To the design office

We hire out one-tenth scale model cars at indoor tracks and repair them in our own workshop. Hirers hold full lock against the barriers, so steering servos are what we replace most. We need a low-profile digital steering servo, 5,000 a year, at no more than 65 euros each.

It must fit the cars we own. The body is 40 by 20 mm in plan, with four 4.5 mm mounting holes, open to the ends, on 48 by 10 mm. The output is on the centre line, 9.5 mm from one end: a 25-tooth spline, 5.9 mm across and 4 mm clear of the case, with an M3 horn screw. We have 33 mm from the underside to the tip of the spline, of which 20 mm may lie below the mounting face. The lead can leave at the output end. With its lead, the servo should weigh no more than 70 g.

At 7.4 V we want 15 kg cm (1.47 N m) at stall and 545 degrees a second unloaded. It must hold 0.49 N m, and steer against it, for as long as the driver likes. Our horns are 20 mm long, so that is a lasting side pull of 25 N. Our linkage has a servo saver, so knocks from the wheels stay below the stall torque. A wheel pinned for ten seconds must not burn anything out.

Travel is 60 degrees each way for pulses of 900 to 2100 microseconds. Staff turn outputs by hand with the linkage off, and that must not damage the position sensing.

The receiver gives 6.0 to 7.4 V and at most 5 A, through a JR-pattern plug 250 mm away. Air is between -20 and +60 °C, and dusty but dry. Our technicians must be able to reach the gears with a screwdriver, without disturbing the wiring.

**Design reasoning**

**What the horn asks for**

1. **Loads.** On a 20 mm horn, 1.47 N m is 74 N and 0.49 N m is 25 N. The drive chosen below can stall at 1.6 N m, or 80 N, so the structure is sized for that.

**Getting the power into 33 mm**

2. **A short coreless motor, shaft up.** From the underside the height goes to 0.9 mm below the motor, 12 mm of motor, 13 mm of gears and roof, and 4.1 mm of spline: 30 mm. Even at the 33 mm limit only 15 mm is left for the motor, so a common iron-cored one over 20 mm long cannot stand upright. The chosen motor laid on its side would take 17 mm and need a crown gear. A brushless motor needs three-phase drive, which the price argues against. The brushed motor is 17 mm across, which leaves 1.47 mm of case on each side. It gives 8.6 mN m at 3.8 A and runs free at 31,000 rpm.

3. **288 to 1 in four meshes.** The teeth are 9:54, 12:44 and 11:45 at module 0.3, then 10:32 at module 0.5. Three meshes would average 6.6 to 1. The last pair has 42 teeth in all on its 10.5 mm centres, so its pinion would have five or six. Lead and bridge resistance bring the stall to 3.5 A and 8 mN m. With 70% efficiency, an estimate, 0.008 × 288 × 0.7 = 1.6 N m.

4. **Two pins for three gears.** The second and third meshes both have 8.4 mm centres, so the train folds back. Gear 1 runs loose on the 2 mm middle pin, gear 2 turns with the 1.5 mm end pin, and gear 3 is bonded to the middle pin above gear 1. The end pin stands almost over the motor pinion, so a tower over that pinion carries its lower bush. Gear 2 has a hollow hub that drops over the tower. A 1.3 mm high window through the foot of the tower lets gear 1 reach the motor pinion.

**Teeth that survive a pinned wheel**

5. **Steel gears.** Contact stress is about 440 × √(F/(b·d) × (u+1)/u), with tooth force F, common width b, pinion diameter d and ratio u. The last mesh carries 1.6/0.008 = 200 N over 3.2 mm, which gives 1,800 MPa at stall and 1,000 at 0.49 N m. The third mesh is alike. Titanium would be lighter but is too soft for this, so these gears are case-hardened 16MnCr5, which bears about 1,500 MPa lastingly and 2,400 in brief peaks. Gear 1 sees about 1,200 MPa at stall and 660 at 0.49 N m. Its steel bears about 850 lastingly, so repeated stalls are to be tested; if it pits, it must be nitrided. It is quenched and tempered 42CrMo4, because its running bore is reamed after its two pieces are welded.

6. **Wheels welded on pinions.** Each compound gear is a wheel on a round stub slightly smaller than the pinion's root. Both pieces can then be hobbed straight through, with no gap left for the hob to run out.

**Holding the output straight**

7. **One bearing above the wheel and one inside it.** Both are 6 × 10 × 2.5 mm, with centres 7.1 mm apart. The lower one sits in a skirt and reaches 1 mm up into the wheel, which saves that height. At stall the horn pulls with 80 N, 4.95 mm above the upper bearing, and the teeth push with 200/cos 20° = 213 N, 1.85 mm above the lower one. When the two oppose each other, the lower bearing takes 80 × 4.95/7.1 + 213 × 5.25/7.1 = 213 N; when they agree, the upper one takes 191 N.

8. **A stop on the output itself.** A lug on the wheel meets flat ends in the top case at 82 degrees, inside the potentiometer's 110 each way. Contact is 1.55 by 1.35 mm at a mean radius of 5.9 mm, so a stall presses with 1.6/0.0059/2.1 = 130 MPa, which the aluminium bears, as it yields at 240 or more.

9. **A potentiometer under the output.** It reads the output directly and costs little. An acetal coupler with crush ribs takes up the play between its flatted shaft and the gear.

**Case, heat and current**

10. **Three aluminium pieces.** Gears go in from above or from the side, motor and electronics from below, so the deck between them is the middle piece. Moulded plastic would hold the motor's heat in. Die castings would still need every bearing and pin seat milled, so at 5,000 a year all three pieces are milled from bar. The deck is also the spigot that locates the top case, with 0.02 mm of play at the side.

11. **Cutting back a stall.** The motor's resistance is 7.4/3.8 = 1.95 ohm, so 3.5 A makes 24 W of heat. Shunts and a thermistor let the controller drop to 1.1 A after 1.5 s, which makes 2.4 W.

12. **Wiring.** A flat three-core 22 AWG lead, 300 mm long, leaves through a grommet in the end wall. The potentiometer's wires have a loop, so the board can swing out.

**Making**

- Case parts: milled with the seats of each face in one clamping, tumbled and anodised. Upright inside corners have a radius of at least 1.6 mm for the cutter.
- Output gear: metal injection moulded, since spline, lug and coupler socket then come together; tapped, hobbed, case-hardened, ground, and nickel-plated on the spline. The lug stays inside the tooth roots, so the hob passes it.
- Other gears: turned and hobbed. Gears 2 and 3 are hardened after welding.
- Bushes: turned bronze. Coupler: moulded acetal. Grommet: moulded rubber. Insulator: die-cut polyester. Control board: FR4, etched and populated.
- Bought: motor, potentiometer, bearings, needle rollers as pins, screws, and lead with plug.

**Assembly**

1. Press the lower bushes into the middle case, deck up.
2. Slide gear 1 sideways through the window. Its hub drops into a nest that centres it until the pin arrives.
3. Lower gear 2, the output with its lug at mid-travel, then gear 3 with its pin through gear 1. Grease.
4. Fit the top case with its bushes and bearing, and turn the closed gear case over.
5. Bond in the motor; screw in the potentiometer, centred.
6. Solder the wires of motor and potentiometer to the board. Fit grommet, lead and board together, screw the board down, then add the cover and four M2 × 16 screws.

For service, the same four screws free the top case. They free the cover too, so it is held on by hand meanwhile. Motor, board and potentiometer stay fixed in the middle piece.

**Check against the brief**

- Body, holes, output position, spline and horn thread: met, with 40 × 20 mm; 4.5 mm on 48 × 10; 9.5 mm from the end; 25 teeth, 5.9 mm across and 4.1 clear; M3.
- Height: met, 30 mm of 33, with 17.3 of 20 below the mounting face.
- Mass: met, about 60 g with lead, which leaves 10 g for the fan.
- Stall torque: 1.6 N m calculated; to be tested, as it falls short if the train passes less than 64%.
- Speed: the free motor gives 31,000/288 = 108 rpm, or 646 degrees a second. At 545 the motor still has 16% of its torque for friction; to be tested.
- Holding 0.49 N m at 60 °C: takes 0.75 A and 1.1 W; to be tested.
- Steering against it without a pause: missed in hot air. It takes 1.1 A, which by estimate lasts only up to 40 °C; above that the thermistor cuts back. It does so at 90 °C, only 30 degrees over air of 60 °C instead of 50, so the case must shed heat 50/30 = 1.7 times as well. Before release that takes a small fan blowing on the motor end, which has to fit the cars and the receiver's 5 A and is to be tested at 60 °C. The model doesn't have this fan yet.
- Side pull of 25 N: met, with 213 × 0.49/1.6 = 65 N on the lower bearing. At stall the lower bearing is close to its static rating of about 220 N; if the test gives over 1.65 N m, the controller must cap the current.
- Ten seconds pinned: to be tested, as it depends on the controller's firmware. 24 W for 1.5 s heats the 2 g rotor by some 47 degrees. From 100 °C that nears the winding's limit of 155, so the firmware must cut back a warm motor sooner.
- Travel: the gears and the potentiometer allow 60 degrees each way; its match to the pulses is set in the controller's firmware, to be tested. Turning by hand: met, through the stop at 82, short of the potentiometer's 110.
- Supply: 6.0 V still gives about 1.3 N m. At 7.4 V it takes 3.5 A at stall, but a sudden reversal can ask for more, so the controller opens the bridge at 5 A, less the fan's current if that hangs on the same receiver; to be tested. Lead: met, 300 mm for the 250, with a JR plug.
- Cold: the grease is good to -40 °C; starting at -20 is to be tested.
- Dust: to be tested with the fan running. Lips and grommet close the case, but the shaft has no seal, only a gap of 0.1 mm; if dust passes, the boss needs one.
- Gears reached by screwdriver: met, as long as the loosened cover is held on, since it also keeps the grommet in place. The bonded motor is the price of good cooling: it is replaced with its middle case.
- Price: not costed, and the fan comes on top; the sum must be set against the 65 euros before release. The brushed motor, the potentiometer and a cover that fits either way round serve it.

design.py (build123d, millimetres) builds the pieces and their assembly, and ends with product, the parts list, where each made piece names the folder of its shop programs. Its other words: bodies: what moves as one, the first standing still; joins: how the copies of a body hold; joints: a tree, each at 0 in the pose drawn; couples: gears, screws, belts and cables; cables: drawn only; order: each copy with the way it comes from, and how far; show: about six seconds of the product at work; yearly: how many are made in a year; spec: the ratings, loads, sizes and flows of such a product; drives: what moves each axis; tools: tool points with their payload; tolerances: datums, sizes and fits that matter, by piece. Part 1 of 2:

FILE: design.py
"""Low-profile digital servo, 15 kg cm at 7.4 V: billet aluminium case, coreless motor, four spur meshes, 25-tooth output."""
from collections import namedtuple
from math import acos, copysign, cos, pi, radians, sin, tan

from build123d import *


# Case outline, shared by the three case parts
CASE_LENGTH, CASE_WIDTH = 40, 20
END_BOW_R, CORNER_R = 40, 1.5
LOWER_SEAM_Z, UPPER_SEAM_Z = 3.6, 13.2

# Axes, all on the centre line
OUTPUT_X = -10.5
MIDDLE_X, END_X, MOTOR_X = 0, 8.4, 9.45  # the two gear pins and the motor

# Top case, outside
EAR_LENGTH, EAR_R, EAR_Z, EAR_TOP_Z = 52.2, 2, 17.3, 19.5
MOUNT_PITCH, MOUNT_D, MOUNT_THROAT = (48, 10), 4.5, 3.4  # standard servo mount
MOTOR_SHOULDER_Z, OUTPUT_SHOULDER_Z = 22.7, 23.2
PLATEAU_LENGTH, PLATEAU_Z, PLATEAU_CORNER, PLATEAU_CHAMFER = 24.2, 25.4, 1.2, 0.7
MOTOR_LOBE_X, MOTOR_LOBE_R, MOTOR_LOBE_BLEND = 7.6, 7, 3
OUTPUT_LOBE_R, OUTPUT_LOBE_BLEND, LEDGE = 6.8, 2.2, 0.7  # the ledge runs round the output end of the plateau
BOSS_D, BOSS_Z, SHAFT_HOLE_D = 11.9, 25.9, 6.2

# Top case, inside
GEAR_ROOM_R, GEAR_ROOM_Z = 8.55, 20.75
GEAR_ROOM_ENDS = (OUTPUT_X, 10)  # centres of its round ends
CEILING_Z, WHEEL_POCKET_R, PINION_POCKET_R, BEARING_WAY_D = 22.8, 7.3, 2.6, 10.3
STOP_TRACK_Z, STOP_ANGLE = 22.4, 82  # its flat ends stop the output's lug, so far from neutral
INSIDE_R = 1.6  # upright inside corners

# Middle case
DECK_Z, SPIGOT_PLAY = 14.4, 0.02  # the deck is the spigot that locates the top case
WALL, POST_R = 1, 1.9  # side walls, and posts round the case screws
BAY_END_X, POT_SEAT_Z, PASSAGE_WIDTH = -2.2, 11.2, 7.4  # electronics bay
JOURNAL_SHOULDER_D, JOURNAL_BORE_D = 7, 2.8  # carries the lower bearing
TOWER_D, TOWER_Z = 7.6, 17.9  # carries the end pin's lower bush, and is as high as the journal
PINION_ROOM_D, PINION_ROOM_Z, MOTOR_PILOT_Z, MOTOR_BORE_R = 3.9, 16.1, 15.5, 1  # under the tower, reamed for the motor's nose
WINDOW_X, WINDOW_HEIGHT = 8.55, 1.3  # room for the first wheel, to each side of its pin, under tower and journal
NEST_D, NEST_DEPTH = 5, 0.5  # takes the middle bush's flange, and centres gear 1 by its hub until the pin is in
NOTCH_WIDTH, NOTCH_HEIGHT = 6.6, 3.6  # for the grommet

# Bottom cover, alike end for end, so that it fits either way round
FLOOR, LIP, LIP_HEIGHT, LIP_PLAY, REBATE_DEPTH = 0.6, 0.8, 0.7, 0.06, 0.8
END_GAP, SIDE_GAP, MOTOR_ROOM_D = 8.4, 7, 17.4  # gaps in the lip for the grommet's flange and beside the motor
HEAD_NOTCH_X, HEAD_NOTCH_DEPTH = 15.4, 1.1
INSULATOR_THICKNESS, INSULATOR_INSET = 0.1, 2.1

# Screws
SCREW_PITCH = (34.6, 15.6)
SCREW_D, SCREW_LENGTH, SCREW_HEAD_D, SCREW_HEAD_H = 2, 16, 3.5, 1  # JCIS 10-70 type 3 pan head
SCREW_CLEAR_D, SCREW_THREAD_DEPTH, SCREW_DRILL_D, SCREW_DRILL_DEPTH = 2.2, 4.5, 1.6, 5.8
SMALL_D, SMALL_LENGTH, SMALL_HEAD_D, SMALL_HEAD_H = 1.6, 3, 3.2, 1.3  # ISO 7045 M1.6
SMALL_THREAD_DEPTH, SMALL_DRILL_D, SMALL_DRILL_DEPTH = 2.9, 1.25, 4

# Bearings MR106, pins and their bushes
BEARING_BORE, BEARING_D, BEARING_WIDTH = 6, 10, 2.5
INNER_RING_D, OUTER_RING_BORE, RING_RELIEF_D, RING_RELIEF = 7.2, 8.8, 8.6, 0.1
LOWER_BEARING_Z, UPPER_BEARING_Z, BEARING_END_PLAY = DECK_Z + WINDOW_HEIGHT, CEILING_Z, 0.12
MIDDLE_PIN_D, MIDDLE_PIN_LENGTH, MIDDLE_PIN_Z = 2, 11.8, 12.8  # DIN 5402 needle roller
END_PIN_D, END_PIN_LENGTH, END_PIN_Z = 1.5, 7.8, 16.45  # DIN 5402 needle roller
PIN_ROOM_Z = 24.8  # over the pins' upper ends
BUSH_D, BUSH_LENGTH, BUSH_FLANGE_D, BUSH_FLANGE, BUSH_FLANGE_PLAY = 3, 1.3, 4, 0.3, 0.1
BUSH_DRILL_D, BUSH_REAM_DEPTH = 2.8, 1.5
PIN_RUN, PIN_GLUE, PRESS = 0.02, 0.02, 0.02  # on diameter: running (0.012 once a bush is pressed in), bonded, tight
RING_PRESS, RING_SLIP = 0.01, 0.01  # the outer rings are tight and the inner rings slide, so that fitting never loads the balls
LEAD_IN = 0.2

# Gears: module, teeth, profile shift, the backlash that comes off each tooth, and the heights between which the teeth stand; 288 to 1 in all
Gear = namedtuple("Gear", "module teeth shift backlash bottom top")
MOTOR_PINION = Gear(0.3, 9, 0.4, 0.01, 13.9, 15.7)
FIRST_WHEEL = Gear(0.3, 54, -0.4, 0.05, 14.65, 15.35)
FIRST_PINION = Gear(0.3, 12, 0.4, 0.02, FIRST_WHEEL.top, 17.1)
SECOND_WHEEL = Gear(0.3, 44, -0.4, 0.03, 15.7, 16.8)
SECOND_PINION = Gear(0.3, 11, 0.4, 0.015, 20.4, 22.7)
THIRD_WHEEL = Gear(0.3, 45, -0.4, 0.025, 20.8, 22.6)
THIRD_PINION = Gear(0.5, 10, 0.4, 0.015, 17.15, THIRD_WHEEL.bottom)
OUTPUT_WHEEL = Gear(0.5, 32, -0.4, 0.015, 17.2, 20.4)
PRESSURE_ANGLE = 20
FIRST_HUB_D = 4.9  # stands in the nest of the deck
HAT_D, HAT_BORE_D, HAT_CEILING_Z, HAT_TOP_Z = 9.6, 8.2, 18.2, SECOND_PINION.bottom  # second wheel's hollow hub
# Each wheel is welded on a round stub of its pinion: the wheel's bore, height of the shoulder, height of the end. Both stacks have 0.15 of end play.
Stub = namedtuple("Stub", "d shoulder end")
FIRST_STUB = Stub(3, FIRST_PINION.bottom, 14.25)
SECOND_STUB = Stub(2.7, SECOND_PINION.bottom, 17.95)
THIRD_STUB = Stub(4, THIRD_PINION.top, 22.75)
STUB_PLAY, EDGE_BREAK, TOOTH_LEAD_IN = 0.01, 0.1, 0.25

# Output gear, with the 25T servo spline
SPLINE_TEETH, SPLINE_D, SPLINE_ROOT_D, SPLINE_LAND = 25, 5.9, 5.2, 0.1
SPLINE_Z, SPLINE_TOP_Z, SPLINE_CHAMFER = 25.5, 30, 0.4
HORN_SCREW_D, HORN_THREAD_DEPTH = 3, 5.5
HORN_DRILL_D, HORN_DRILL_DEPTH = 2.5, 7
COLLAR_D, SKIRT_D = 6.6, 13.6  # shoulder for the upper bearing, ring round the lower one
LUG_R, LUG_Z, LUG_HALF_ANGLE = 6.7, 22.1, 14  # the stop lug on the wheel
SOCKET, SOCKET_R, SOCKET_Z = (4.4, 3.2), 1, 20.4  # takes the potentiometer's coupler
SOCKET_MOUTH, SOCKET_MOUTH_Z = 5.4, 19.4  # room for the coupler's gate mark
COUPLER_HEIGHT, COUPLER_FREE = 2, 0.1  # clear on each side, but for its ribs
RIB_D, RIB_CRUSH, SOCKET_RIB_PITCH, SHAFT_RIB_PITCH = 0.6, 0.1, 1.8, 1

# Coreless motor, located by its nose and bonded by its can
MOTOR_D, MOTOR_LENGTH, MOTOR_EDGE_R, MOTOR_Z, MOTOR_GLUE = 17, 12, 1.2, 12.9, 0.06
MOTOR_NOSE_D, MOTOR_NOSE_H, MOTOR_NOSE_PLAY = 4, 0.8, 0.01
MOTOR_SHAFT_D, MOTOR_SPIGOT_D = 1.5, 1.2  # the pinion stands on the step between them
MAGNET_D, MAGNET_LENGTH, WINDING, AIR_GAP, CAN_WALL = 13.2, 8.5, 0.6, 0.2, 0.8
MOTOR_TAB_X, MOTOR_TAB_Y, MOTOR_TAB = -6.3, 3, (1.6, 0.3, 0.9)  # in a recess of the brush cap

# Potentiometer
POT_BODY, POT_HEIGHT, POT_EAR_H, POT_SCREW_Y = 9, 3.8, 0.8, 6.3
POT_BUSH_D, POT_BUSH_H, POT_PLAY = 5, 1.5, 0.05
POT_SHAFT_D, POT_FLATS, POT_FLAT_Z, POT_SHAFT_Z = 2.5, 1.6, 17.6, 20.2
POT_LUG, POT_LUG_PITCH, POT_LUG_Z = (1, 0.8, 0.3), 1.8, 8
POT_LOOP_R, POT_LOOP_Z = 1.65, 10.5  # slack in its wires

# Control board
BOARD_Z, BOARD_THICKNESS, BOARD_INSET = LOWER_SEAM_Z, 0.8, 2
BOARD_ENDS, BOARD_MOTOR_GAP = (-17.8, 2), 0.4
BOARD_SCREW_X, BOARD_SCREW_Y, BOARD_HOLE_D = -0.2, 5.9, 1.8
LEAD_PAD_X, LEAD_PAD_PITCH = -16, 2
POT_PAD_X, MOTOR_PAD_X, MOTOR_PAD_Y = -1.6, -4.2, 3

# Lead, grommet and JR plug (three contacts at 2.54)
CORE_D, LEAD_Z = 1.5, LOWER_SEAM_Z + NOTCH_HEIGHT / 2
GROMMET_GROOVE, GROMMET_FLANGE, GROMMET_RIM, GROMMET_NOSE = 1.2, 0.8, 0.7, 2.5
GROMMET_BORE, GROMMET_SQUEEZE = (3 * CORE_D, CORE_D), 0.2  # the notch squeezes its walls by a sixth, onto the lead
PLUG_WIDTH, PLUG_LENGTH, PLUG_HEIGHT, PLUG_PITCH = 7.8, 14.5, 2.7, 2.54
PLUG_BEVEL, PLUG_NOSE_LENGTH, PLUG_GRIP_WIDTH = 0.8, 9.5, 8.3
PLUG_WINDOW_Y, PLUG_WINDOW_WIDTH, PLUG_CAVITY, PLUG_LATCH = (3.8, 7.9), 7.2, 1.7, (1.6, 2.2)
PLUG_AT, PLUG_TILT = (-7.8, -26.3, 3.3), (41, -36, 39)

UP = (Align.CENTER, Align.CENTER, Align.MIN)
DOWN = (Align.CENTER, Align.CENTER, Align.MAX)
UPSIDE_DOWN = (180, 0, 0)
CASE_SCREWS = [(i * SCREW_PITCH[0] / 2, j * SCREW_PITCH[1] / 2) for i in (-1, 1) for j in (-1, 1)]
POT_SCREWS = [(OUTPUT_X, j * POT_SCREW_Y) for j in (-1, 1)]
BOARD_SCREWS = [(BOARD_SCREW_X, j * BOARD_SCREW_Y) for j in (-1, 1)]
BOARD_TOP_Z = BOARD_Z + BOARD_THICKNESS
BEARING_SEAT_D, JOURNAL_D = BEARING_D - RING_PRESS, BEARING_BORE - RING_SLIP
COLLAR_Z = UPPER_BEARING_Z - BEARING_END_PLAY
MOTOR_BORE_D, MOTOR_PILOT_D = MOTOR_D + MOTOR_GLUE, MOTOR_NOSE_D + MOTOR_NOSE_PLAY
NEST_Z, LEDGE_Z = DECK_Z - NEST_DEPTH, PLATEAU_Z - PLATEAU_CHAMFER


def level(z):
    return Plane.XY.offset(z)


def tip_d(gear):
    return gear.module * (gear.teeth + 2 + 2 * gear.shift)


def root_d(gear):
    return gear.module * (gear.teeth - 2.5 + 2 * gear.shift)


def meshed(turn, gear, mate, toward):
    """The angle at which mate stands when it lies in the direction toward of a gear that stands at turn."""
    return toward + 180 + 180 / mate.teeth - (turn - toward) * gear.teeth / mate.teeth


# ---------------------------------------------------------------- outlines

def gear_outline(gear):
    """Involute teeth with round roots, the first tooth on +x."""
    pressure = radians(PRESSURE_ANGLE)
    pitch_r = gear.module * gear.teeth / 2
    base_r, tip_r, root_r = pitch_r * cos(pressure), tip_d(gear) / 2, root_d(gear) / 2
    thickness = gear.module * (pi / 2 + 2 * gear.shift * tan(pressure)) - gear.backlash
    start_r = max(base_r, root_r + gear.module / 2)

    def point(tooth, side, r):
        roll = acos(min(base_r / r, 1))
        half = thickness / (2 * pitch_r) + tan(pressure) - pressure - tan(roll) + roll
        angle = 2 * pi * tooth / gear.teeth + side * half
        return r * cos(angle), r * sin(angle)

    flank = (start_r, (start_r + tip_r) / 2, tip_r)
    edges = []
    for k in range(gear.teeth):
        edges += [Edge.make_three_point_arc(*(point(k, side, r) for r in flank)) for side in (-1, 1)]
        edges.append(Edge.make_three_point_arc(*(point(k, side, tip_r) for side in (-1, 0, 1))))
        edges.append(Edge.make_three_point_arc(point(k, 1, start_r), point(k + 0.5, 0, root_r), point(k + 1, -1, start_r)))
    face = Face(Wire(edges))
    return face if face.normal_at().Z > 0 else -face


def spline_outline():
    points = []
    for k in range(SPLINE_TEETH):
        for step, d in ((0, SPLINE_D), (0.5, SPLINE_ROOT_D)):
            for side in (-1, 1):
                angle = 2 * pi * (k + step) / SPLINE_TEETH + side * SPLINE_LAND / d
                points.append((d / 2 * cos(angle), d / 2 * sin(angle)))
    return Face(Wire.make_polygon(points))


def sector(r, half_angle):
    """A slice of a disc, to each side of -x."""
    with BuildSketch() as outline:
        with BuildLine():
            rim = CenterArc((0, 0), r, 180 - half_angle, 2 * half_angle)
            Polyline(rim @ 1, (0, 0), rim @ 0)
        make_face()
    return outline.sketch


def bowed_outline(length, width):
    """Straight sides, and ends that are concentric with those of the case."""
    with BuildSketch() as outline:
        Rectangle(length + 2, width)
        for end in (-1, 1):
            with Locations(Location((end * (CASE_LENGTH / 2 - END_BOW_R), 0, 0), 90)):
                Circle(END_BOW_R + (length - CASE_LENGTH) / 2, mode=Mode.INTERSECT)
    return outline.sketch


def case_outline(length=CASE_LENGTH, corner_r=CORNER_R):
    with BuildSketch() as outline:
        add(bowed_outline(length, CASE_WIDTH))
        fillet(outline.vertices(), corner_r)
    return outline.sketch


def room_outline(inset, end_x=None):
    """The room inside the walls and the screw posts, up to end_x."""
    with BuildSketch() as outline:
        add(bowed_outline(CASE_LENGTH - 2 * inset, CASE_WIDTH - 2 * inset))
        with Locations(*CASE_SCREWS):
            Circle(POST_R + inset - WALL, mode=Mode.SUBTRACT)
        if end_x is not None:
            split(bisect_by=Plane.YZ.offset(end_x), keep=Keep.BOTTOM)
        fillet(outline.vertices(), INSIDE_R)
    return outline.sketch


def ear_outline():
    with BuildSketch() as outline:
        add(case_outline(EAR_LENGTH, EAR_R))
        with GridLocations(*MOUNT_PITCH, 2, 2):
            Circle(MOUNT_D / 2, mode=Mode.SUBTRACT)
        with GridLocations(EAR_LENGTH, MOUNT_PITCH[1], 2, 2):
            Rectangle(EAR_LENGTH - MOUNT_PITCH[0], MOUNT_THROAT, mode=Mode.SUBTRACT)
    return outline.sketch


def plateau_outline(ledge=0):
    """With ledge, the part that stands above the ledge at the output end."""
    x, y, corner = PLATEAU_LENGTH / 2, CASE_WIDTH / 2, PLATEAU_CORNER + ledge * tan(pi / 8)
    half = [(x, y - PLATEAU_CORNER), (x - PLATEAU_CORNER, y), (ledge - x + corner, y), (ledge - x, y - corner)]
    with BuildSketch() as outline:
        Polygon(*half, *[(u, -v) for u, v in half[::-1]], align=None)
        with Locations(Location((MOTOR_LOBE_X, 0, 0), 180)):
            Circle(MOTOR_LOBE_R)
        with Locations((OUTPUT_X, 0)):
            Circle(OUTPUT_LOBE_R - ledge)
        for end, blend in ((1, MOTOR_LOBE_BLEND), (-1, OUTPUT_LOBE_BLEND + ledge)):
            fillet([v for v in outline.vertices() if abs(v.Y) < MOTOR_LOBE_R and v.X * end > 0], blend)
    return outline.sketch


def gear_room_outline(play=0):
    with BuildSketch() as outline:
        with Locations((sum(GEAR_ROOM_ENDS) / 2, 0)):
            SlotCenterToCenter(GEAR_ROOM_ENDS[1] - GEAR_ROOM_ENDS[0], 2 * (GEAR_ROOM_R - play))
    return outline.sketch


def stop_track_outline():
    """The way of the stop lug, over the output wheel."""
    with BuildSketch() as outline:
        with Locations((OUTPUT_X, 0)):
            add(sector(GEAR_ROOM_R, STOP_ANGLE + LUG_HALF_ANGLE))
        fillet([v for v in outline.vertices() if abs(v.Y) > 1], INSIDE_R)
    return outline.sketch


def ceiling_outline():
    """Pockets over the third wheel and the second pinion, and the way in for the upper bearing."""
    with BuildSketch() as outline:
        for x, r in ((OUTPUT_X, BEARING_WAY_D / 2), (MIDDLE_X, WHEEL_POCKET_R), (END_X, PINION_POCKET_R)):
            with Locations((x, 0)):
                Circle(r)
    return outline.sketch


def passage_outline():
    """Opens the bay to the motor's bore, under the middle pin."""
    with BuildSketch() as outline:
        with Locations((MIDDLE_X, 0)):
            RectangleRounded(8, PASSAGE_WIDTH, INSIDE_R)
    return outline.sketch


def tray_outline():
    with BuildSketch() as outline:
        add(room_outline(WALL + LIP))
        with GridLocations(2 * MOTOR_X, 0, 2, 1):
            Circle(MOTOR_ROOM_D / 2)
    return outline.sketch


def lip_gap_outline():
    with BuildSketch() as outline:
        with GridLocations(CASE_LENGTH - 2 * WALL, 0, 2, 1):
            Rectangle(6, END_GAP)
        with GridLocations(2 * MOTOR_X, CASE_WIDTH - 2 * WALL, 2, 2):
            Rectangle(SIDE_GAP, 6)
    return outline.sketch


def head_notch_outline():
    """A corner cut away for the head of each case screw."""
    reach = SCREW_PITCH[0] / 2 - HEAD_NOTCH_X
    with BuildSketch() as outline:
        with GridLocations(SCREW_PITCH[0] + 4 * reach, SCREW_PITCH[1] + 4 * reach, 2, 2):
            RectangleRounded(6 * reach, 6 * reach, reach)
    return outline.sketch


def board_outline():
    with BuildSketch() as outline:
        add(room_outline(BOARD_INSET, BOARD_ENDS[1]))
        split(bisect_by=Plane.YZ.offset(BOARD_ENDS[0]), keep=Keep.TOP)
        with Locations((MOTOR_X, 0)):
            Circle(MOTOR_D / 2 + BOARD_MOTOR_GAP, mode=Mode.SUBTRACT)
    return outline.sketch


def lead_in(x, y, z, d, way, size=LEAD_IN):
    """The chamfer at the mouth of a hole that runs up (way 1) or down (way -1) from z."""
    return Solid.make_cone(d / 2 + size, d / 2, size, Plane((x, y, z), z_dir=(0, 0, way)))


def rod(x, y, bottom, top, d):
    return Solid.make_cylinder(d / 2, top - bottom, Plane((x, y, bottom)))


def bush_seat(x, mouth, end, counterbore=(BUSH_FLANGE_D, BUSH_FLANGE)):
    """Drilled from the face at mouth to end, reamed for the bush and counterbored for its flange."""
    steps = ((BUSH_DRILL_D, abs(end - mouth)), (BUSH_D, BUSH_REAM_DEPTH), counterbore)
    return [rod(x, 0, *sorted((mouth, mouth + copysign(depth, end - mouth))), d) for d, depth in steps]


# ---------------------------------------------------------------- case

def make_top_case():
    with BuildPart() as case:
        # Body, ears and the two shoulders
        with BuildSketch(level(UPPER_SEAM_Z)):
            add(case_outline())
        extrude(amount=OUTPUT_SHOULDER_Z - UPPER_SEAM_Z)
        with Locations((CASE_LENGTH / 2, 0, MOTOR_SHOULDER_Z)):
            Box(CASE_LENGTH, CASE_WIDTH, 1, align=UP, mode=Mode.SUBTRACT)
        with BuildSketch(level(EAR_Z)):
            add(ear_outline())
        extrude(amount=EAR_TOP_Z - EAR_Z)
        # Plateau, with a ledge round its output end and a chamfer along each side, and the boss
        for outline, top in ((plateau_outline(), LEDGE_Z), (plateau_outline(LEDGE), PLATEAU_Z)):
            with BuildSketch(level(MOTOR_SHOULDER_Z)):
                add(outline)
            extrude(amount=top - MOTOR_SHOULDER_Z)
        with BuildSketch(Plane.YZ):
            with Locations(*[(j * CASE_WIDTH / 2, PLATEAU_Z) for j in (-1, 1)]):
                RegularPolygon(PLATEAU_CHAMFER, 4)
        extrude(amount=PLATEAU_LENGTH / 2, both=True, mode=Mode.SUBTRACT)
        with Locations((OUTPUT_X, 0, PLATEAU_Z)):
            Cone(BOSS_D / 2, BOSS_D / 2 - (BOSS_Z - PLATEAU_Z), BOSS_Z - PLATEAU_Z, align=UP)
        # Gear room, with the stop track and the pockets in its roof
        for outline, top in ((gear_room_outline(), GEAR_ROOM_Z), (stop_track_outline(), STOP_TRACK_Z), (ceiling_outline(), CEILING_Z)):
            with BuildSketch(level(UPPER_SEAM_Z)):
                add(outline)
            extrude(amount=top - UPPER_SEAM_Z, mode=Mode.SUBTRACT)
        # Seat of the upper bearing, relieved over its inner ring
        seat_z = UPPER_BEARING_Z + BEARING_WIDTH
        for d, top in ((BEARING_SEAT_D, seat_z), (RING_RELIEF_D, seat_z + RING_RELIEF), (SHAFT_HOLE_D, BOSS_Z)):
            add(rod(OUTPUT_X, 0, CEILING_Z, top, d), mode=Mode.SUBTRACT)
        add(lead_in(OUTPUT_X, 0, CEILING_Z, BEARING_SEAT_D, 1, (BEARING_WAY_D - BEARING_D) / 2), mode=Mode.SUBTRACT)
        # Seats of the pins' upper bushes
        for x in (MIDDLE_X, END_X):
            add(bush_seat(x, CEILING_Z, PIN_ROOM_Z), mode=Mode.SUBTRACT)
        # M2 threads for the case screws
        for d, depth in ((SCREW_D, SCREW_THREAD_DEPTH), (SCREW_DRILL_D, SCREW_DRILL_DEPTH)):
            add([rod(x, y, UPPER_SEAM_Z, UPPER_SEAM_Z + depth, d) for x, y in CASE_SCREWS], mode=Mode.SUBTRACT)
    return case.part


def make_middle_case():
    with BuildPart() as motor_bore:
        add(rod(MOTOR_X, 0, LOWER_SEAM_Z, MOTOR_Z, MOTOR_BORE_D))
        fillet(motor_bore.edges().sort_by(Axis.Z)[-1], MOTOR_BORE_R)
    with BuildPart() as case:
        with BuildSketch(level(LOWER_SEAM_Z)):
            add(case_outline())
        extrude(amount=UPPER_SEAM_Z - LOWER_SEAM_Z)
        # Gear deck
        with BuildSketch(level(UPPER_SEAM_Z)):
            add(gear_room_outline(SPIGOT_PLAY))
        extrude(amount=DECK_Z - UPPER_SEAM_Z)
        chamfer(case.edges().group_by(Axis.Z)[-1], LEAD_IN)
        # Journal of the lower bearing, tower over the motor pinion, and the window under both for the first wheel
        add(rod(OUTPUT_X, 0, DECK_Z, LOWER_BEARING_Z, JOURNAL_SHOULDER_D))
        add(rod(OUTPUT_X, 0, DECK_Z, TOWER_Z, JOURNAL_D))
        chamfer(case.edges().group_by(Axis.Z)[-1], LEAD_IN)
        add(rod(END_X, 0, DECK_Z, TOWER_Z, TOWER_D))
        with Locations((MIDDLE_X, 0, DECK_Z)):
            Box(2 * WINDOW_X, CASE_WIDTH, WINDOW_HEIGHT, align=UP, mode=Mode.SUBTRACT)
        # Rebate for the cover's lip, electronics bay and motor bore
        for outline, top in ((room_outline(WALL), LOWER_SEAM_Z + REBATE_DEPTH), (room_outline(WALL, BAY_END_X), POT_SEAT_Z), (passage_outline(), MOTOR_Z)):
            with BuildSketch(level(LOWER_SEAM_Z)):
                add(outline)
            extrude(amount=top - LOWER_SEAM_Z, mode=Mode.SUBTRACT)
        add(motor_bore.part, mode=Mode.SUBTRACT)
        for d, top in ((MOTOR_PILOT_D, MOTOR_PILOT_Z), (PINION_ROOM_D, PINION_ROOM_Z)):
            add(rod(MOTOR_X, 0, MOTOR_Z, top, d), mode=Mode.SUBTRACT)
        # Pilot for the potentiometer and the way for its shaft
        add(rod(OUTPUT_X, 0, POT_SEAT_Z, POT_SEAT_Z + POT_BUSH_H + LEAD_IN, POT_BUSH_D + POT_PLAY), mode=Mode.SUBTRACT)
        add(rod(OUTPUT_X, 0, POT_SEAT_Z, TOWER_Z, JOURNAL_BORE_D), mode=Mode.SUBTRACT)
        # Seats of the pins' lower bushes
        add(bush_seat(MIDDLE_X, DECK_Z, MOTOR_Z, (NEST_D, NEST_DEPTH)), mode=Mode.SUBTRACT)
        add(bush_seat(END_X, TOWER_Z, LOWER_BEARING_Z), mode=Mode.SUBTRACT)
        # Holes for the case screws, M1.6 threads for potentiometer and board
        add([rod(x, y, LOWER_SEAM_Z, UPPER_SEAM_Z, SCREW_CLEAR_D) for x, y in CASE_SCREWS], mode=Mode.SUBTRACT)
        add([rod(x, y, POT_SEAT_Z, DECK_Z, SMALL_D) for x, y in POT_SCREWS], mode=Mode.SUBTRACT)
        for d, depth in ((SMALL_D, SMALL_THREAD_DEPTH), (SMALL_DRILL_D, SMALL_DRILL_DEPTH)):
            add([rod(x, y, BOARD_TOP_Z, BOARD_TOP_Z + depth, d) for x, y in BOARD_SCREWS], mode=Mode.SUBTRACT)
        # Notch for the grommet
        with Locations((-CASE_LENGTH / 2, 0, LOWER_SEAM_Z)):
            Box(4 * WALL, NOTCH_WIDTH, NOTCH_HEIGHT, align=UP, mode=Mode.SUBTRACT)
    return case.part


def make_bottom_cover():
    with BuildPart() as cover:
        with BuildSketch():
            add(case_outline())
        extrude(amount=LOWER_SEAM_Z)
        # The lip that locates it in the middle case, and the tray
        with BuildSketch(level(LOWER_SEAM_Z)):
            add(room_outline(WALL + LIP_PLAY))
            add(lip_gap_outline(), mode=Mode.SUBTRACT)
        extrude(amount=LIP_HEIGHT)
        with BuildSketch(level(FLOOR)):
            add(tray_outline())
        extrude(amount=LOWER_SEAM_Z + LIP_HEIGHT - FLOOR, mode=Mode.SUBTRACT)
        # Seats and holes for the case screws
        with BuildSketch():
            add(head_notch_outline())
        extrude(amount=HEAD_NOTCH_DEPTH, mode=Mode.SUBTRACT)
        add([rod(x, y, 0, LOWER_SEAM_Z, SCREW_CLEAR_D) for x, y in CASE_SCREWS], mode=Mode.SUBTRACT)
    return cover.part


def make_insulator():
    with BuildPart() as sheet:
        with BuildSketch():
            add(room_outline(INSULATOR_INSET))
        extrude(amount=INSULATOR_THICKNESS)
    return sheet.part


def make_grommet():
    """Along x, with the outer face of the end wall at x = 0 and the nose to -x; the flange stands on the bottom cover."""
    with BuildPart() as grommet:
        with BuildSketch(Plane.YZ):
            Rectangle(NOTCH_WIDTH + 2 * GROMMET_SQUEEZE, NOTCH_HEIGHT + 2 * GROMMET_SQUEEZE)
        extrude(amount=GROMMET_GROOVE)
        with BuildSketch(Plane.YZ.offset(GROMMET_GROOVE)):
            with Locations((0, (GROMMET_RIM - GROMMET_SQUEEZE) / 2)):
                Rectangle(NOTCH_WIDTH + 2 * GROMMET_RIM, NOTCH_HEIGHT + GROMMET_RIM + GROMMET_SQUEEZE)
        extrude(amount=GROMMET_FLANGE)
        with BuildSketch(Plane.YZ):
            RectangleRounded(NOTCH_WIDTH + 2 * GROMMET_RIM, NOTCH_HEIGHT + 2 * GROMMET_RIM, 1.5)
        extrude(amount=-GROMMET_NOSE, taper=12)
        with BuildSketch(Plane.YZ):
            SlotOverall(*GROMMET_BORE)
        extrude(amount=GROMMET_NOSE, both=True, mode=Mode.SUBTRACT)
    return grommet.part


# ---------------------------------------------------------------- gears, each on its own axis and at its height in the case

def pinion_ends(gear, stub=None):
    """The heights of its seated end and of its free end, which slides into mesh."""
    if not stub:
        return gear.bottom, gear.top
    return stub.end, gear.top if stub.end < gear.bottom else gear.bottom


def make_pinion(gear, bore_d, stub=None):
    seated, free = pinion_ends(gear, stub)
    way, r = copysign(1, free - seated), tip_d(gear) / 2
    with BuildPart() as pinion:
        with BuildSketch(level(gear.bottom)):
            add(gear_outline(gear))
        extrude(amount=gear.top - gear.bottom)
        with BuildSketch(Plane.XZ):
            with Locations((r + TOOTH_LEAD_IN, free)):
                RegularPolygon(2 * TOOTH_LEAD_IN, 4)
        revolve(axis=Axis.Z, mode=Mode.SUBTRACT)
        if stub:
            add(rod(0, 0, *sorted((stub.shoulder, stub.end)), stub.d - STUB_PLAY))
            chamfer(pinion.edges().sort_by(Axis.Z)[0 if way > 0 else -1], EDGE_BREAK)
        add(rod(0, 0, *sorted((seated, free)), bore_d), mode=Mode.SUBTRACT)
        add([lead_in(0, 0, seated, bore_d, way, EDGE_BREAK), lead_in(0, 0, free, bore_d, -way, EDGE_BREAK)], mode=Mode.SUBTRACT)
    return pinion.part


def make_wheel(gear, stub, hub=None):
    """With hub, its diameter and the height of its end."""
    with BuildPart() as wheel:
        with BuildSketch(level(gear.bottom)):
            add(gear_outline(gear))
        extrude(amount=gear.top - gear.bottom)
        if hub:
            add(rod(0, 0, *sorted((gear.top, hub[1])), hub[0]))
        add(rod(0, 0, *sorted((stub.shoulder, stub.end)), stub.d), mode=Mode.SUBTRACT)
        add(lead_in(0, 0, stub.shoulder, stub.d, copysign(1, stub.end - stub.shoulder), EDGE_BREAK), mode=Mode.SUBTRACT)
    return wheel.part


def make_motor_pinion():
    return make_pinion(MOTOR_PINION, MOTOR_SPIGOT_D + PIN_GLUE)


def make_first_pinion():
    return make_pinion(FIRST_PINION, MIDDLE_PIN_D + PIN_RUN, FIRST_STUB)


def make_second_pinion():
    return make_pinion(SECOND_PINION, END_PIN_D + PIN_GLUE, SECOND_STUB)


def make_third_pinion():
    return make_pinion(THIRD_PINION, MIDDLE_PIN_D + PIN_GLUE, THIRD_STUB)


def make_first_wheel():
    return make_wheel(FIRST_WHEEL, FIRST_STUB, (FIRST_HUB_D, FIRST_STUB.end))


def make_second_wheel():
    with BuildPart() as wheel:
        add(make_wheel(SECOND_WHEEL, SECOND_STUB, (HAT_D, HAT_TOP_Z)))
        # Hollow over the tower
        add(rod(0, 0, SECOND_WHEEL.bottom, HAT_CEILING_Z, HAT_BORE_D), mode=Mode.SUBTRACT)
    return wheel.part


def make_third_wheel():
    return make_wheel(THIRD_WHEEL, THIRD_STUB)


def make_output_gear():
    with BuildPart() as gear:
        # Spline, chamfered for the horn
        with BuildSketch(level(SPLINE_Z)):
            add(spline_outline())
        extrude(amount=SPLINE_TOP_Z - SPLINE_Z)
        r = SPLINE_D / 2 - SPLINE_CHAMFER
        with BuildSketch(Plane.XZ):
            Polygon((r, SPLINE_TOP_Z), (r + 1, SPLINE_TOP_Z - 1), (r + 1, SPLINE_TOP_Z), align=None)
        revolve(axis=Axis.Z, mode=Mode.SUBTRACT)
        # Journal, collar, wheel and skirt
        add(rod(0, 0, COLLAR_Z, SPLINE_Z, JOURNAL_D))
        add(rod(0, 0, OUTPUT_WHEEL.top, COLLAR_Z, COLLAR_D))
        with BuildSketch(level(OUTPUT_WHEEL.bottom)):
            add(gear_outline(OUTPUT_WHEEL))
        extrude(amount=OUTPUT_WHEEL.top - OUTPUT_WHEEL.bottom)
        add(rod(0, 0, LOWER_BEARING_Z, OUTPUT_WHEEL.bottom, SKIRT_D))
        # Stop lug
        with BuildSketch(level(OUTPUT_WHEEL.top)):
            add(sector(LUG_R, LUG_HALF_ANGLE))
        extrude(amount=LUG_Z - OUTPUT_WHEEL.top)
        # Seat of the lower bearing, relieved over its inner ring
        seat_z = LOWER_BEARING_Z + BEARING_WIDTH
        add(rod(0, 0, LOWER_BEARING_Z, seat_z, BEARING_SEAT_D), mode=Mode.SUBTRACT)
        add(lead_in(0, 0, LOWER_BEARING_Z, BEARING_SEAT_D, 1), mode=Mode.SUBTRACT)
        add(rod(0, 0, seat_z, seat_z + RING_RELIEF, RING_RELIEF_D), mode=Mode.SUBTRACT)
        # Socket for the coupler
        for length, top in ((SOCKET[0], SOCKET_Z), (SOCKET_MOUTH, SOCKET_MOUTH_Z)):
            with BuildSketch(level(seat_z)):
                RectangleRounded(length, SOCKET[1], SOCKET_R)
            extrude(amount=top - seat_z, mode=Mode.SUBTRACT)
        # M3 thread for the horn screw
        add(rod(0, 0, SPLINE_TOP_Z - HORN_THREAD_DEPTH, SPLINE_TOP_Z, HORN_SCREW_D), mode=Mode.SUBTRACT)
        add(rod(0, 0, SPLINE_TOP_Z - HORN_DRILL_DEPTH, SPLINE_TOP_Z, HORN_DRILL_D), mode=Mode.SUBTRACT)
        add(lead_in(0, 0, SPLINE_TOP_Z, HORN_SCREW_D, -1), mode=Mode.SUBTRACT)
    return gear.part


def make_coupler():
    """Crush ribs grip the socket and the flats of the potentiometer's shaft without backlash; the shaft enters at z = 0."""
    with BuildPart() as rib:
        Cylinder(RIB_D / 2, COUPLER_HEIGHT - LEAD_IN, align=UP)
        chamfer(rib.edges().sort_by(Axis.Z)[-1], 0.4 * RIB_D)
    with BuildPart() as coupler:
        with BuildSketch():
            RectangleRounded(SOCKET[0] - 2 * COUPLER_FREE, SOCKET[1] - 2 * COUPLER_FREE, SOCKET_R)
        extrude(amount=COUPLER_HEIGHT)
        chamfer(coupler.edges().group_by(Axis.Z)[-1], LEAD_IN)
        with BuildSketch():
            Circle(POT_SHAFT_D / 2 + COUPLER_FREE)
            Rectangle(2 * POT_SHAFT_D, POT_FLATS + 2 * COUPLER_FREE, mode=Mode.INTERSECT)
        extrude(amount=COUPLER_HEIGHT, mode=Mode.SUBTRACT)
        chamfer(coupler.faces().sort_by(Axis.Z)[0].inner_wires()[0].edges(), LEAD_IN)
        with GridLocations(SOCKET_RIB_PITCH, SOCKET[1] + 2 * RIB_CRUSH - RIB_D, 2, 2):
            add(rib.part)
        with Locations((0, 0, COUPLER_HEIGHT)), GridLocations(SHAFT_RIB_PITCH, POT_FLATS - 2 * RIB_CRUSH + RIB_D, 2, 2):
            add(rib.part, rotation=UPSIDE_DOWN)
    return coupler.part


def make_bush(pin_d):
    """The flange's face, at z = 0, takes the thrust of the gears; the body points to -z."""
    with BuildPart() as bush:
        Cylinder((BUSH_D + PRESS) / 2, BUSH_LENGTH, align=DOWN)
        chamfer(bush.edges().sort_by(Axis.Z)[0], EDGE_BREAK)
        Cylinder((BUSH_FLANGE_D - BUSH_FLANGE_PLAY) / 2, BUSH_FLANGE, align=DOWN)
        Hole((pin_d + PIN_RUN) / 2)
        add(lead_in(0, 0, 0, pin_d + PIN_RUN, -1, EDGE_BREAK), mode=Mode.SUBTRACT)
    return bush.part


def make_middle_bush():
    return make_bush(MIDDLE_PIN_D)


def make_end_bush():
    return make_bush(END_PIN_D)


def make_control_board():
    with BuildPart() as board:
        with BuildSketch():
            add(board_outline())
            with Locations(*BOARD_SCREWS):
                Circle(BOARD_HOLE_D / 2, mode=Mode.SUBTRACT)
        extrude(amount=BOARD_THICKNESS)
    return board.part


# ---------------------------------------------------------------- bought parts

def make_ring(bore, outside):
    with BuildPart() as ring:
        Cylinder(outside / 2, BEARING_WIDTH, align=UP)
        Cylinder(bore / 2, BEARING_WIDTH, align=UP, mode=Mode.SUBTRACT)
        chamfer(ring.edges().filter_by(GeomType.CIRCLE), 0.1)
    return ring.part


def make_bearing_inner_ring():
    return make_ring(BEARING_BORE, INNER_RING_D)


def make_bearing_outer_ring():
    with BuildPart() as ring:
        add(make_ring(OUTER_RING_BORE, BEARING_D))
        # Balls and cage, as a band that runs just clear of the inner ring
        with BuildSketch(level(0.4)):
            Circle(OUTER_RING_BORE / 2)
            Circle(INNER_RING_D / 2 + 0.02, mode=Mode.SUBTRACT)
        extrude(amount=BEARING_WIDTH - 0.8)
    return ring.part


def make_dowel(d, length):
    with BuildPart() as pin:
        Cylinder(d / 2, length, align=UP)
        chamfer(pin.edges().filter_by(GeomType.CIRCLE), d / 10)
    return pin.part


def make_middle_pin():
    return make_dowel(MIDDLE_PIN_D, MIDDLE_PIN_LENGTH)


def make_end_pin():
    return make_dowel(END_PIN_D, END_PIN_LENGTH)


def make_screw(d, length, head_d, head_h):
    with BuildPart() as screw:
        Cylinder(head_d / 2, head_h, align=UP)
        fillet(screw.edges().sort_by(Axis.Z)[-1], head_h / 2)
        Cylinder(d / 2, length, align=DOWN)
        chamfer(screw.edges().sort_by(Axis.Z)[0], d / 8)
        with BuildSketch(level(head_h)):
            Rectangle(head_d / 2, d / 4)
            Rectangle(d / 4, head_d / 2)
        extrude(amount=-0.7 * head_h, mode=Mode.SUBTRACT)
    return screw.part


def make_case_screw():
    return make_screw(SCREW_D, SCREW_LENGTH, SCREW_HEAD_D, SCREW_HEAD_H)


def make_small_screw():
    return make_screw(SMALL_D, SMALL_LENGTH, SMALL_HEAD_D, SMALL_HEAD_H)


def make_motor_stator():
    """Steel can, fixed four-pole magnet, brush cap and solder tabs; the front face is z = 0."""
    cap_z = MOTOR_TAB[2] - MOTOR_LENGTH
    with BuildPart() as stator:
        Cylinder(MOTOR_D / 2, MOTOR_LENGTH, align=DOWN)
        fillet(stator.edges().sort_by(Axis.Z)[-1], MOTOR_EDGE_R)
        Cylinder(MOTOR_NOSE_D / 2, MOTOR_NOSE_H, align=UP)
        chamfer(stator.edges().sort_by(Axis.Z)[-1], LEAD_IN)
        with Locations((MOTOR_TAB_X + MOTOR_TAB[0] / 2 - MOTOR_D / 2, 0, cap_z)):
            Box(MOTOR_D, MOTOR_D, MOTOR_TAB[2], align=DOWN, mode=Mode.SUBTRACT)
        with Locations(*[(MOTOR_TAB_X, j * MOTOR_TAB_Y, cap_z) for j in (-1, 1)]):
            Box(*MOTOR_TAB, align=DOWN)
        # Air gap round the magnet, and the room of the commutator
        add(rod(0, 0, cap_z + 0.4, -CAN_WALL, MAGNET_D + 2 * WINDING + 4 * AIR_GAP), mode=Mode.SUBTRACT)
        add(rod(0, 0, -CAN_WALL - MAGNET_LENGTH, 0, MAGNET_D))
        add(rod(0, 0, cap_z - 0.4, MOTOR_NOSE_H, MOTOR_SHAFT_D + 0.04), mode=Mode.SUBTRACT)
    return stator.part


def make_motor_rotor():
    """The hollow winding on its commutator disc, and the stepped shaft."""
    disc_z, top = -CAN_WALL - MAGNET_LENGTH - AIR_GAP, -CAN_WALL - AIR_GAP
    with BuildPart() as rotor:
        add(rod(0, 0, disc_z - 0.9, top, MAGNET_D + 2 * AIR_GAP + 2 * WINDING))
        add(rod(0, 0, disc_z, top, MAGNET_D + 2 * AIR_GAP), mode=Mode.SUBTRACT)
        add(rod(0, 0, 0.6 - MOTOR_LENGTH, MOTOR_PINION.bottom - MOTOR_Z, MOTOR_SHAFT_D))
        add(rod(0, 0, 0, MOTOR_PINION.top - MOTOR_Z, MOTOR_SPIGOT_D))
        chamfer(rotor.edges().sort_by(Axis.Z)[-1], EDGE_BREAK)
    return rotor.part


def make_potentiometer():
    """Body with two ears, pilot bush and three lugs; the mounting face is z = 0."""
    with BuildPart() as pot:
        with BuildSketch():
            RectangleRounded(POT_BODY, POT_BODY, 1)
        extrude(amount=-POT_HEIGHT)
        with BuildSketch():
            SlotCenterToCenter(2 * POT_SCREW_Y, SMALL_HEAD_D + 0.6, rotation=90)
            with GridLocations(0, 2 * POT_SCREW_Y, 1, 2):
                Circle(BOARD_HOLE_D / 2, mode=Mode.SUBTRACT)
        extrude(amount=-POT_EAR_H)
        Cylinder(POT_BUSH_D / 2, POT_BUSH_H, align=UP)
        chamfer(pot.edges().sort_by(Axis.Z)[-1], LEAD_IN)
        with Locations(((POT_BODY + POT_LUG[0]) / 2, 0, POT_LUG_Z - POT_SEAT_Z)):
            with GridLocations(0, POT_LUG_PITCH, 1, 3):
                Box(*POT_LUG)
        add(rod(0, 0, -POT_HEIGHT / 2, POT_BUSH_H, POT_SHAFT_D + 0.04), mode=Mode.SUBTRACT)
    return pot.part


def make_potentiometer_shaft():
    with BuildPart() as shaft:
        add(rod(0, 0, 0.05 - POT_HEIGHT / 2, POT_SHAFT_Z - POT_SEAT_Z, POT_SHAFT_D))
        with Locations(*[(0, j * (POT_FLATS + POT_SHAFT_D) / 2, POT_FLAT_Z - POT_SEAT_Z) for j in (-1, 1)]):
            Box(POT_SHAFT_D, POT_SHAFT_D, POT_SHAFT_Z - POT_FLAT_Z, align=UP, mode=Mode.SUBTRACT)
        chamfer(shaft.edges().group_by(Axis.Z)[-1], LEAD_IN)
    return shaft.part


def make_plug_housing():
    """JR pattern: the nose is y = 0, the latches lie on top, two bevels key it in the receiver, and the grip behind them is wider."""
    with BuildPart() as plug:
        Box(PLUG_WIDTH, PLUG_LENGTH, PLUG_HEIGHT, align=(Align.CENTER, Align.MIN, Align.CENTER))
        with BuildSketch(Plane.XZ):
            with Locations(*[(i * PLUG_WIDTH / 2, -PLUG_HEIGHT / 2) for i in (-1, 1)]):
                RegularPolygon(PLUG_BEVEL, 4)
        extrude(amount=-PLUG_NOSE_LENGTH, mode=Mode.SUBTRACT)
        with Locations((0, PLUG_NOSE_LENGTH, 0)):
            Box(PLUG_GRIP_WIDTH, PLUG_LENGTH - PLUG_NOSE_LENGTH, PLUG_HEIGHT, align=(Align.CENTER, Align.MIN, Align.CENTER))
        for x in (-PLUG_PITCH, 0, PLUG_PITCH):
            # Cavity for the contact, behind a funnel for the pin
            with BuildSketch(Plane.XZ.offset(-0.6)):
                with Locations((x, 0)):
                    Rectangle(PLUG_CAVITY, PLUG_CAVITY)
            extrude(amount=-PLUG_LENGTH, mode=Mode.SUBTRACT)
            with BuildSketch(Plane.XZ):
                with Locations((x, 0)):
                    Rectangle(PLUG_CAVITY, PLUG_CAVITY)
            extrude(amount=-0.6, taper=30, mode=Mode.SUBTRACT)
        # One window across the contacts, and the three latches that reach half way over it
        with BuildSketch(level(PLUG_CAVITY / 2)):
            with Locations((0, PLUG_WINDOW_Y[0])):
                Rectangle(PLUG_WINDOW_WIDTH, PLUG_WINDOW_Y[1] - PLUG_WINDOW_Y[0], align=(Align.CENTER, Align.MIN))
            with Locations(*[(k * PLUG_PITCH, PLUG_WINDOW_Y[1]) for k in (-1, 0, 1)]):
                Rectangle(*PLUG_LATCH, align=(Align.CENTER, Align.MAX), mode=Mode.SUBTRACT)
        extrude(amount=PLUG_HEIGHT, mode=Mode.SUBTRACT)
    return plug.part


def make_plug_contact():
    """Box socket with a lance that stands in the window, and the crimp behind it."""
    with BuildPart() as contact:
        with BuildSketch(Plane.XZ.offset(-0.6)):
            Rectangle(PLUG_CAVITY, PLUG_CAVITY)
            Rectangle(1.2, 1.2, mode=Mode.SUBTRACT)
        extrude(amount=-7.4)
        with Locations((0, PLUG_WINDOW_Y[0] + 1, PLUG_CAVITY / 2)):
            Box(1.2, 1.7, 0.35, align=UP)
        with BuildSketch(Plane.XZ.offset(-8)):
            Circle(PLUG_CAVITY / 2 - 0.05)
        extrude(amount=-3)
    return contact.part

# ---------------------------------------------------------------- assembly

GEAR_3_TURN = meshed(0, OUTPUT_WHEEL, THIRD_PINION, 0)
GEAR_2_TURN = meshed(GEAR_3_TURN, THIRD_WHEEL, SECOND_PINION, 0)
GEAR_1_TURN = meshed(GEAR_2_TURN, SECOND_WHEEL, FIRST_PINION, 180)
MOTOR_TURN = meshed(GEAR_1_TURN, FIRST_WHEEL, MOTOR_PINION, 0)
PLUG_PLACE = Location(PLUG_AT, PLUG_TILT)

if __name__ == "__main__":
    inner_ring, outer_ring = make_bearing_inner_ring(), make_bearing_outer_ring()
    middle_bush, end_bush = make_middle_bush(), make_end_bush()
    case_screw, small_screw, contact = make_case_screw(), make_small_screw(), make_plug_contact()
    assembly = Compound(children=[
        Location() * make_middle_case(),  # Middle case-1
        Location() * make_top_case(),  # Top case-1
        Location() * make_bottom_cover(),  # Bottom cover-1
        Location((0, 0, FLOOR)) * make_insulator(),  # Insulator-1
        Location((-CASE_LENGTH / 2, 0, LEAD_Z)) * make_grommet(),  # Grommet-1
        Location((0, 0, BOARD_Z)) * make_control_board(),  # Control board-1
        Location((OUTPUT_X, 0, 0)) * make_output_gear(),  # Output gear-1
        Location((OUTPUT_X, 0, SOCKET_Z - COUPLER_HEIGHT)) * make_coupler(),  # Coupler-1
        Location((MIDDLE_X, 0, 0), GEAR_3_TURN) * make_third_pinion(),  # Third pinion-1
        Location((MIDDLE_X, 0, 0), GEAR_3_TURN) * make_third_wheel(),  # Third wheel-1
        Location((END_X, 0, 0), GEAR_2_TURN) * make_second_pinion(),  # Second pinion-1
        Location((END_X, 0, 0), GEAR_2_TURN) * make_second_wheel(),  # Second wheel-1
        Location((MIDDLE_X, 0, 0), GEAR_1_TURN) * make_first_pinion(),  # First pinion-1
        Location((MIDDLE_X, 0, 0), GEAR_1_TURN) * make_first_wheel(),  # First wheel-1
        Location((MOTOR_X, 0, 0), MOTOR_TURN) * make_motor_pinion(),  # Motor pinion-1
        Location((MOTOR_X, 0, MOTOR_Z)) * make_motor_stator(),  # Motor stator-1
        Location((MOTOR_X, 0, MOTOR_Z)) * make_motor_rotor(),  # Motor rotor-1
        Location((OUTPUT_X, 0, POT_SEAT_Z)) * make_potentiometer(),  # Potentiometer-1
        Location((OUTPUT_X, 0, POT_SEAT_Z)) * make_potentiometer_shaft(),  # Potentiometer shaft-1
        Location((MIDDLE_X, 0, MIDDLE_PIN_Z)) * make_middle_pin(),  # Middle pin-1
        Location((END_X, 0, END_PIN_Z)) * make_end_pin(),  # End pin-1
        Location((MIDDLE_X, 0, NEST_Z + BUSH_FLANGE)) * middle_bush,  # Middle bush-1
        Location((MIDDLE_X, 0, CEILING_Z), UPSIDE_DOWN) * middle_bush,  # Middle bush-2
        Location((END_X, 0, TOWER_Z)) * end_bush,  # End bush-1
        Location((END_X, 0, CEILING_Z), UPSIDE_DOWN) * end_bush,  # End bush-2
        *[Location((OUTPUT_X, 0, z)) * inner_ring for z in (LOWER_BEARING_Z, UPPER_BEARING_Z)],  # Bearing inner ring
        *[Location((OUTPUT_X, 0, z)) * outer_ring for z in (LOWER_BEARING_Z, UPPER_BEARING_Z)],  # Bearing outer ring
        *[Location((x, y, HEAD_NOTCH_DEPTH), UPSIDE_DOWN) * case_screw for x, y in CASE_SCREWS],  # Case screw
        *[Location((x, y, POT_SEAT_Z - POT_EAR_H), UPSIDE_DOWN) * small_screw for x, y in POT_SCREWS],  # Small screw
        *[Location((x, y, BOARD_Z), UPSIDE_DOWN) * small_screw for x, y in BOARD_SCREWS],  # Small screw
        PLUG_PLACE * make_plug_housing(),  # Plug housing-1
        *[PLUG_PLACE * Location((k * PLUG_PITCH, 0, 0)) * contact for k in (-1, 0, 1)],  # Plug contact
    ])

# The middle core of the lead, wound for packing from the grommet twice round the case: x, y, z, and how far the flat lead leans in from upright
LEAD_WAY = [
    (-27, -2.8, 7.1, 100), (-24.2, -8.3, 10.3, 40), (-22.2, -10.3, 10.8, 45), (-18.5, -11.8, 10.9, 50), (-8.6, -13.2, 11.9, 0),
    (0.9, -12.3, 10, 25), (12.6, -12.4, 11.4, 10), (17.1, -11.5, 11.3, 5), (21.1, -8.4, 10.8, 0), (23.4, -3.1, 11.3, 0),
    (22.5, 4.6, 11.3, 0), (20.5, 9.1, 11.8, 0), (17.1, 11.3, 12.1, 0), (8.2, 12.4, 12.8, 0), (-6, 12.4, 12.8, 0),
    (-15.9, 11.8, 13.8, 0), (-19.3, 10.1, 14.1, 0), (-21.2, 7, 14.3, 5), (-21.8, 0.3, 14.9, 0), (-21, -6.4, 14.7, 0),
    (-18.5, -11.2, 15, 0), (-15.3, -13.9, 14.4, 5), (-10.7, -16.3, 12.3, 10), (-5.1, -17.8, 9.8, 15), (0.3, -19.2, 6.6, 15),
    (4.4, -19.8, 4.4, 10), (9.7, -19.6, 2.9, 0), (15, -16.7, 2.4, 0), (20.5, -9.7, 2.5, -5), (22.6, -1.9, 2.6, -5),
    (22.1, 5.6, 3, 0), (20.1, 9.4, 2.9, 0), (16.6, 11.5, 2.8, 0), (6, 12.5, 2.8, 5), (-7.7, 13.2, 2.1, 35),
    (-18.5, 12.1, 1.5, 65), (-23.9, 7.5, 1.6, 85), (-25, -0.4, 1.2, 75), (-23.9, -5.3, 1.8, 70), (-19.5, -10.7, 5.8, 25),
]


def lead_core(k, finish):
    """Core k of the lead (-1 ground, 0 supply, 1 pulse), from its pad on the board to its contact in the plug."""
    out = [-1, 0, 0]
    nose_x = -CASE_LENGTH / 2 - GROMMET_NOSE
    through = [["case", [LEAD_PAD_X, -k * LEAD_PAD_PITCH, BOARD_TOP_Z + CORE_D / 2], out]]
    through += [["case", [x, -k * CORE_D, LEAD_Z], out] for x in (-CASE_LENGTH / 2 + GROMMET_GROOVE, nose_x)]
    plug = Plane(PLUG_PLACE)
    spots = [Vector(nose_x, 0, LEAD_Z), *(Vector(row[:3]) for row in LEAD_WAY), plug.from_local_coords((0, PLUG_LENGTH, 0))]
    for before, spot, after, row in zip(spots, spots[1:], spots[2:], LEAD_WAY):
        heading = ((spot - before).normalized() + (after - spot).normalized()).normalized()
        inward = Vector(0, 0, 1).cross(heading).normalized()
        across = heading.cross(inward) * cos(radians(row[3])) + inward * sin(radians(row[3]))
        through.append(["case", list(spot + across * k * CORE_D), list(heading)])
    through += [["case", list(plug.from_local_coords((k * PLUG_PITCH, y, 0))), list(-plug.y_dir)] for y in (PLUG_LENGTH, 11)]
    return {"d": CORE_D, "finish": finish, "through": through}


def pot_wire(k, finish):
    """From its lug to the board, with a loop in the passage that lets the board swing out."""
    x, r = OUTPUT_X + POT_BODY / 2 + POT_LUG[0], POT_LOOP_R
    way = [(x, POT_LUG_Z, [1, 0, 0]), (x + r, POT_LUG_Z + r, [0, 0, 1]), (x + r, POT_LOOP_Z, [0, 0, 1]), (x + 2 * r, POT_LOOP_Z + r, [1, 0, 0]),
           (x + 3 * r, POT_LOOP_Z, [0, 0, -1]), (POT_PAD_X, BOARD_TOP_Z, [0, 0, -1])]
    return {"d": 0.5, "finish": finish, "through": [["case", [x, k * POT_LUG_PITCH, z], heading] for x, z, heading in way]}


def motor_wire(j, finish):
    z = MOTOR_Z - MOTOR_LENGTH + MOTOR_TAB[2] / 2
    tab = [MOTOR_X + MOTOR_TAB_X - MOTOR_TAB[0] / 2, j * MOTOR_TAB_Y, z]
    return {"d": 0.9, "finish": finish, "through": [["case", tab, [-1, 0, 0]], ["case", [BOARD_SCREW_X, j * MOTOR_PAD_Y, z], [-1, 0, 0]],
                                                    ["case", [MOTOR_PAD_X, j * MOTOR_PAD_Y, BOARD_Z], [-1, 0, 1]]]}


def hinge(name, x):
    return {"name": name, "type": "hinge", "on": "case", "moves": name, "at": [x, 0, DECK_Z], "axis": [0, 0, 1]}


def mesh(follows, pinion, drive, wheel, between):
    return {"follows": follows, "drive": drive, "ratio": -wheel.teeth / pinion.teeth, "between": between}


def held(x, y, z, **bands):
    """A face or a round feature with its bands: size and position (the zone's diameter), or place (plus or minus)."""
    return {"at": [x, y, z], **bands}


def gear_case(r, *features):
    """A half of the gear case, measured from the seam and from the spigot of radius r by which the halves locate."""
    z = (UPPER_SEAM_Z + DECK_Z) / 2
    spigot = [held(0, j * r, z, place=0.01) for j in (-1, 1)]
    spigot += [held(x + i * r, 0, z, size="js7", position=0.025) for i, x in zip((-1, 1), GEAR_ROOM_ENDS)]
    return {"general": "ISO 2768-fH", "datums": [[0, WALL / 2 - CASE_WIDTH / 2, UPPER_SEAM_Z], spigot[0]["at"], spigot[2]["at"]], "features": [*spigot, *features]}


def pinion_bands(gear, bore_d, stub, bore_band):
    """Measured from the free end and the bore; the stub is gauged before it is welded and hardened."""
    free, r, z = pinion_ends(gear, stub)[1], (bore_d + stub.d) / 4, (stub.shoulder + stub.end) / 2
    return {"general": "ISO 2768-fH", "datums": [[root_d(gear) / 2, 0, free], [0, 0, z]], "features": [
        held(0, 0, z, size=bore_band), held((stub.d - STUB_PLAY) / 2, 0, z, size="h7", position=0.02),
        held(r, 0, stub.end, place=0.02), held(gear.module * gear.teeth / 2, 0, stub.shoulder, place=0.02)]}


def wheel_bands(gear, stub):
    """Measured from the face that seats on the pinion, and the bore, which is gauged before it is welded and hardened."""
    r, z = root_d(gear) / 2 - 0.5, (stub.shoulder + stub.end) / 2
    return {"general": "ISO 2768-fH", "datums": [[stub.d / 2 + 0.5, 0, stub.shoulder], [0, 0, z]], "features": [
        held(0, 0, z, size="H7"), *(held(r, 0, face, place=0.03) for face in (gear.bottom, gear.top) if face != stub.shoulder)]}


ALUMINIUM, BRONZE = "aluminium 6061-T6", "phosphor bronze"
STEEL, CASE_STEEL = "alloy steel 42CrMo4", "case-hardening steel 16MnCr5"  # the 42CrMo4 is sold quenched and tempered: 350 HB in the first pinion's thin bar
MOTOR = "four-pole coreless DC motor 17 x 12, 7.4 V, 3.8 A and 8.6 mNm at stall, 31000 rpm, winding for 155 C, with suppression capacitor"
POTENTIOMETER = "servo potentiometer 5 kohm, 220 degrees"
BEARING = "ball bearing MR106, 6 x 10 x 2.5"  # radial play MC5, 0.013 to 0.020, of which the press takes 0.01 at most
LEAD = "servo lead with JR plug, 3 x 22 AWG, 300 mm, 5 A"
BELOW, ABOVE = [0, 0, -1], [0, 0, 1]
BONDED_BORE = [-0.005, 0.015]  # after hardening

product = {
    "name": "Low-profile digital servo",
    "yearly": 5000,
    "pieces": {
        "Top case": {"folder": "top_case", "material": ALUMINIUM, "finish": "#566669 anodised aluminium"},
        "Middle case": {"folder": "middle_case", "material": ALUMINIUM, "finish": "#d98a4a anodised aluminium"},
        "Bottom cover": {"folder": "bottom_cover", "material": ALUMINIUM, "finish": "#566669 anodised aluminium"},
        "Output gear": {"folder": "output_gear", "material": CASE_STEEL, "finish": "nickel"},
        "Third wheel": {"folder": "third_wheel", "material": CASE_STEEL, "finish": "steel"},
        "Third pinion": {"folder": "third_pinion", "material": CASE_STEEL, "finish": "steel"},
        "Second wheel": {"folder": "second_wheel", "material": CASE_STEEL, "finish": "steel"},
        "Second pinion": {"folder": "second_pinion", "material": CASE_STEEL, "finish": "steel"},
        "First wheel": {"folder": "first_wheel", "material": STEEL, "finish": "steel"},
        "First pinion": {"folder": "first_pinion", "material": STEEL, "finish": "steel"},
        "Motor pinion": {"folder": "motor_pinion", "material": CASE_STEEL, "finish": "steel"},
        "Middle bush": {"folder": "middle_bush", "material": BRONZE, "finish": "bronze"},
        "End bush": {"folder": "end_bush", "material": BRONZE, "finish": "bronze"},
        "Coupler": {"folder": "coupler", "material": "acetal (POM)", "finish": "white plastic"},
        "Control board": {"folder": "control_board", "material": "FR4", "finish": "green"},
        "Insulator": {"folder": "insulator", "material": "PET", "finish": "white plastic"},
        "Grommet": {"folder": "grommet", "material": "rubber NBR", "finish": "black rubber"},
        "Motor stator": {"bought": MOTOR, "material": "steel", "finish": "nickel", "grams": 12},
        "Motor rotor": {"bought": MOTOR, "material": "copper", "finish": "copper", "grams": 2},
        "Potentiometer": {"bought": POTENTIOMETER, "material": "PBT-GF30", "finish": "black plastic", "grams": 0.8},
        "Potentiometer shaft": {"bought": POTENTIOMETER, "material": "brass", "finish": "brass", "grams": 0.5},
        "Bearing inner ring": {"bought": BEARING, "material": "bearing steel 100Cr6", "finish": "steel", "grams": 0.2},
        "Bearing outer ring": {"bought": BEARING, "material": "bearing steel 100Cr6", "finish": "steel", "grams": 0.4},
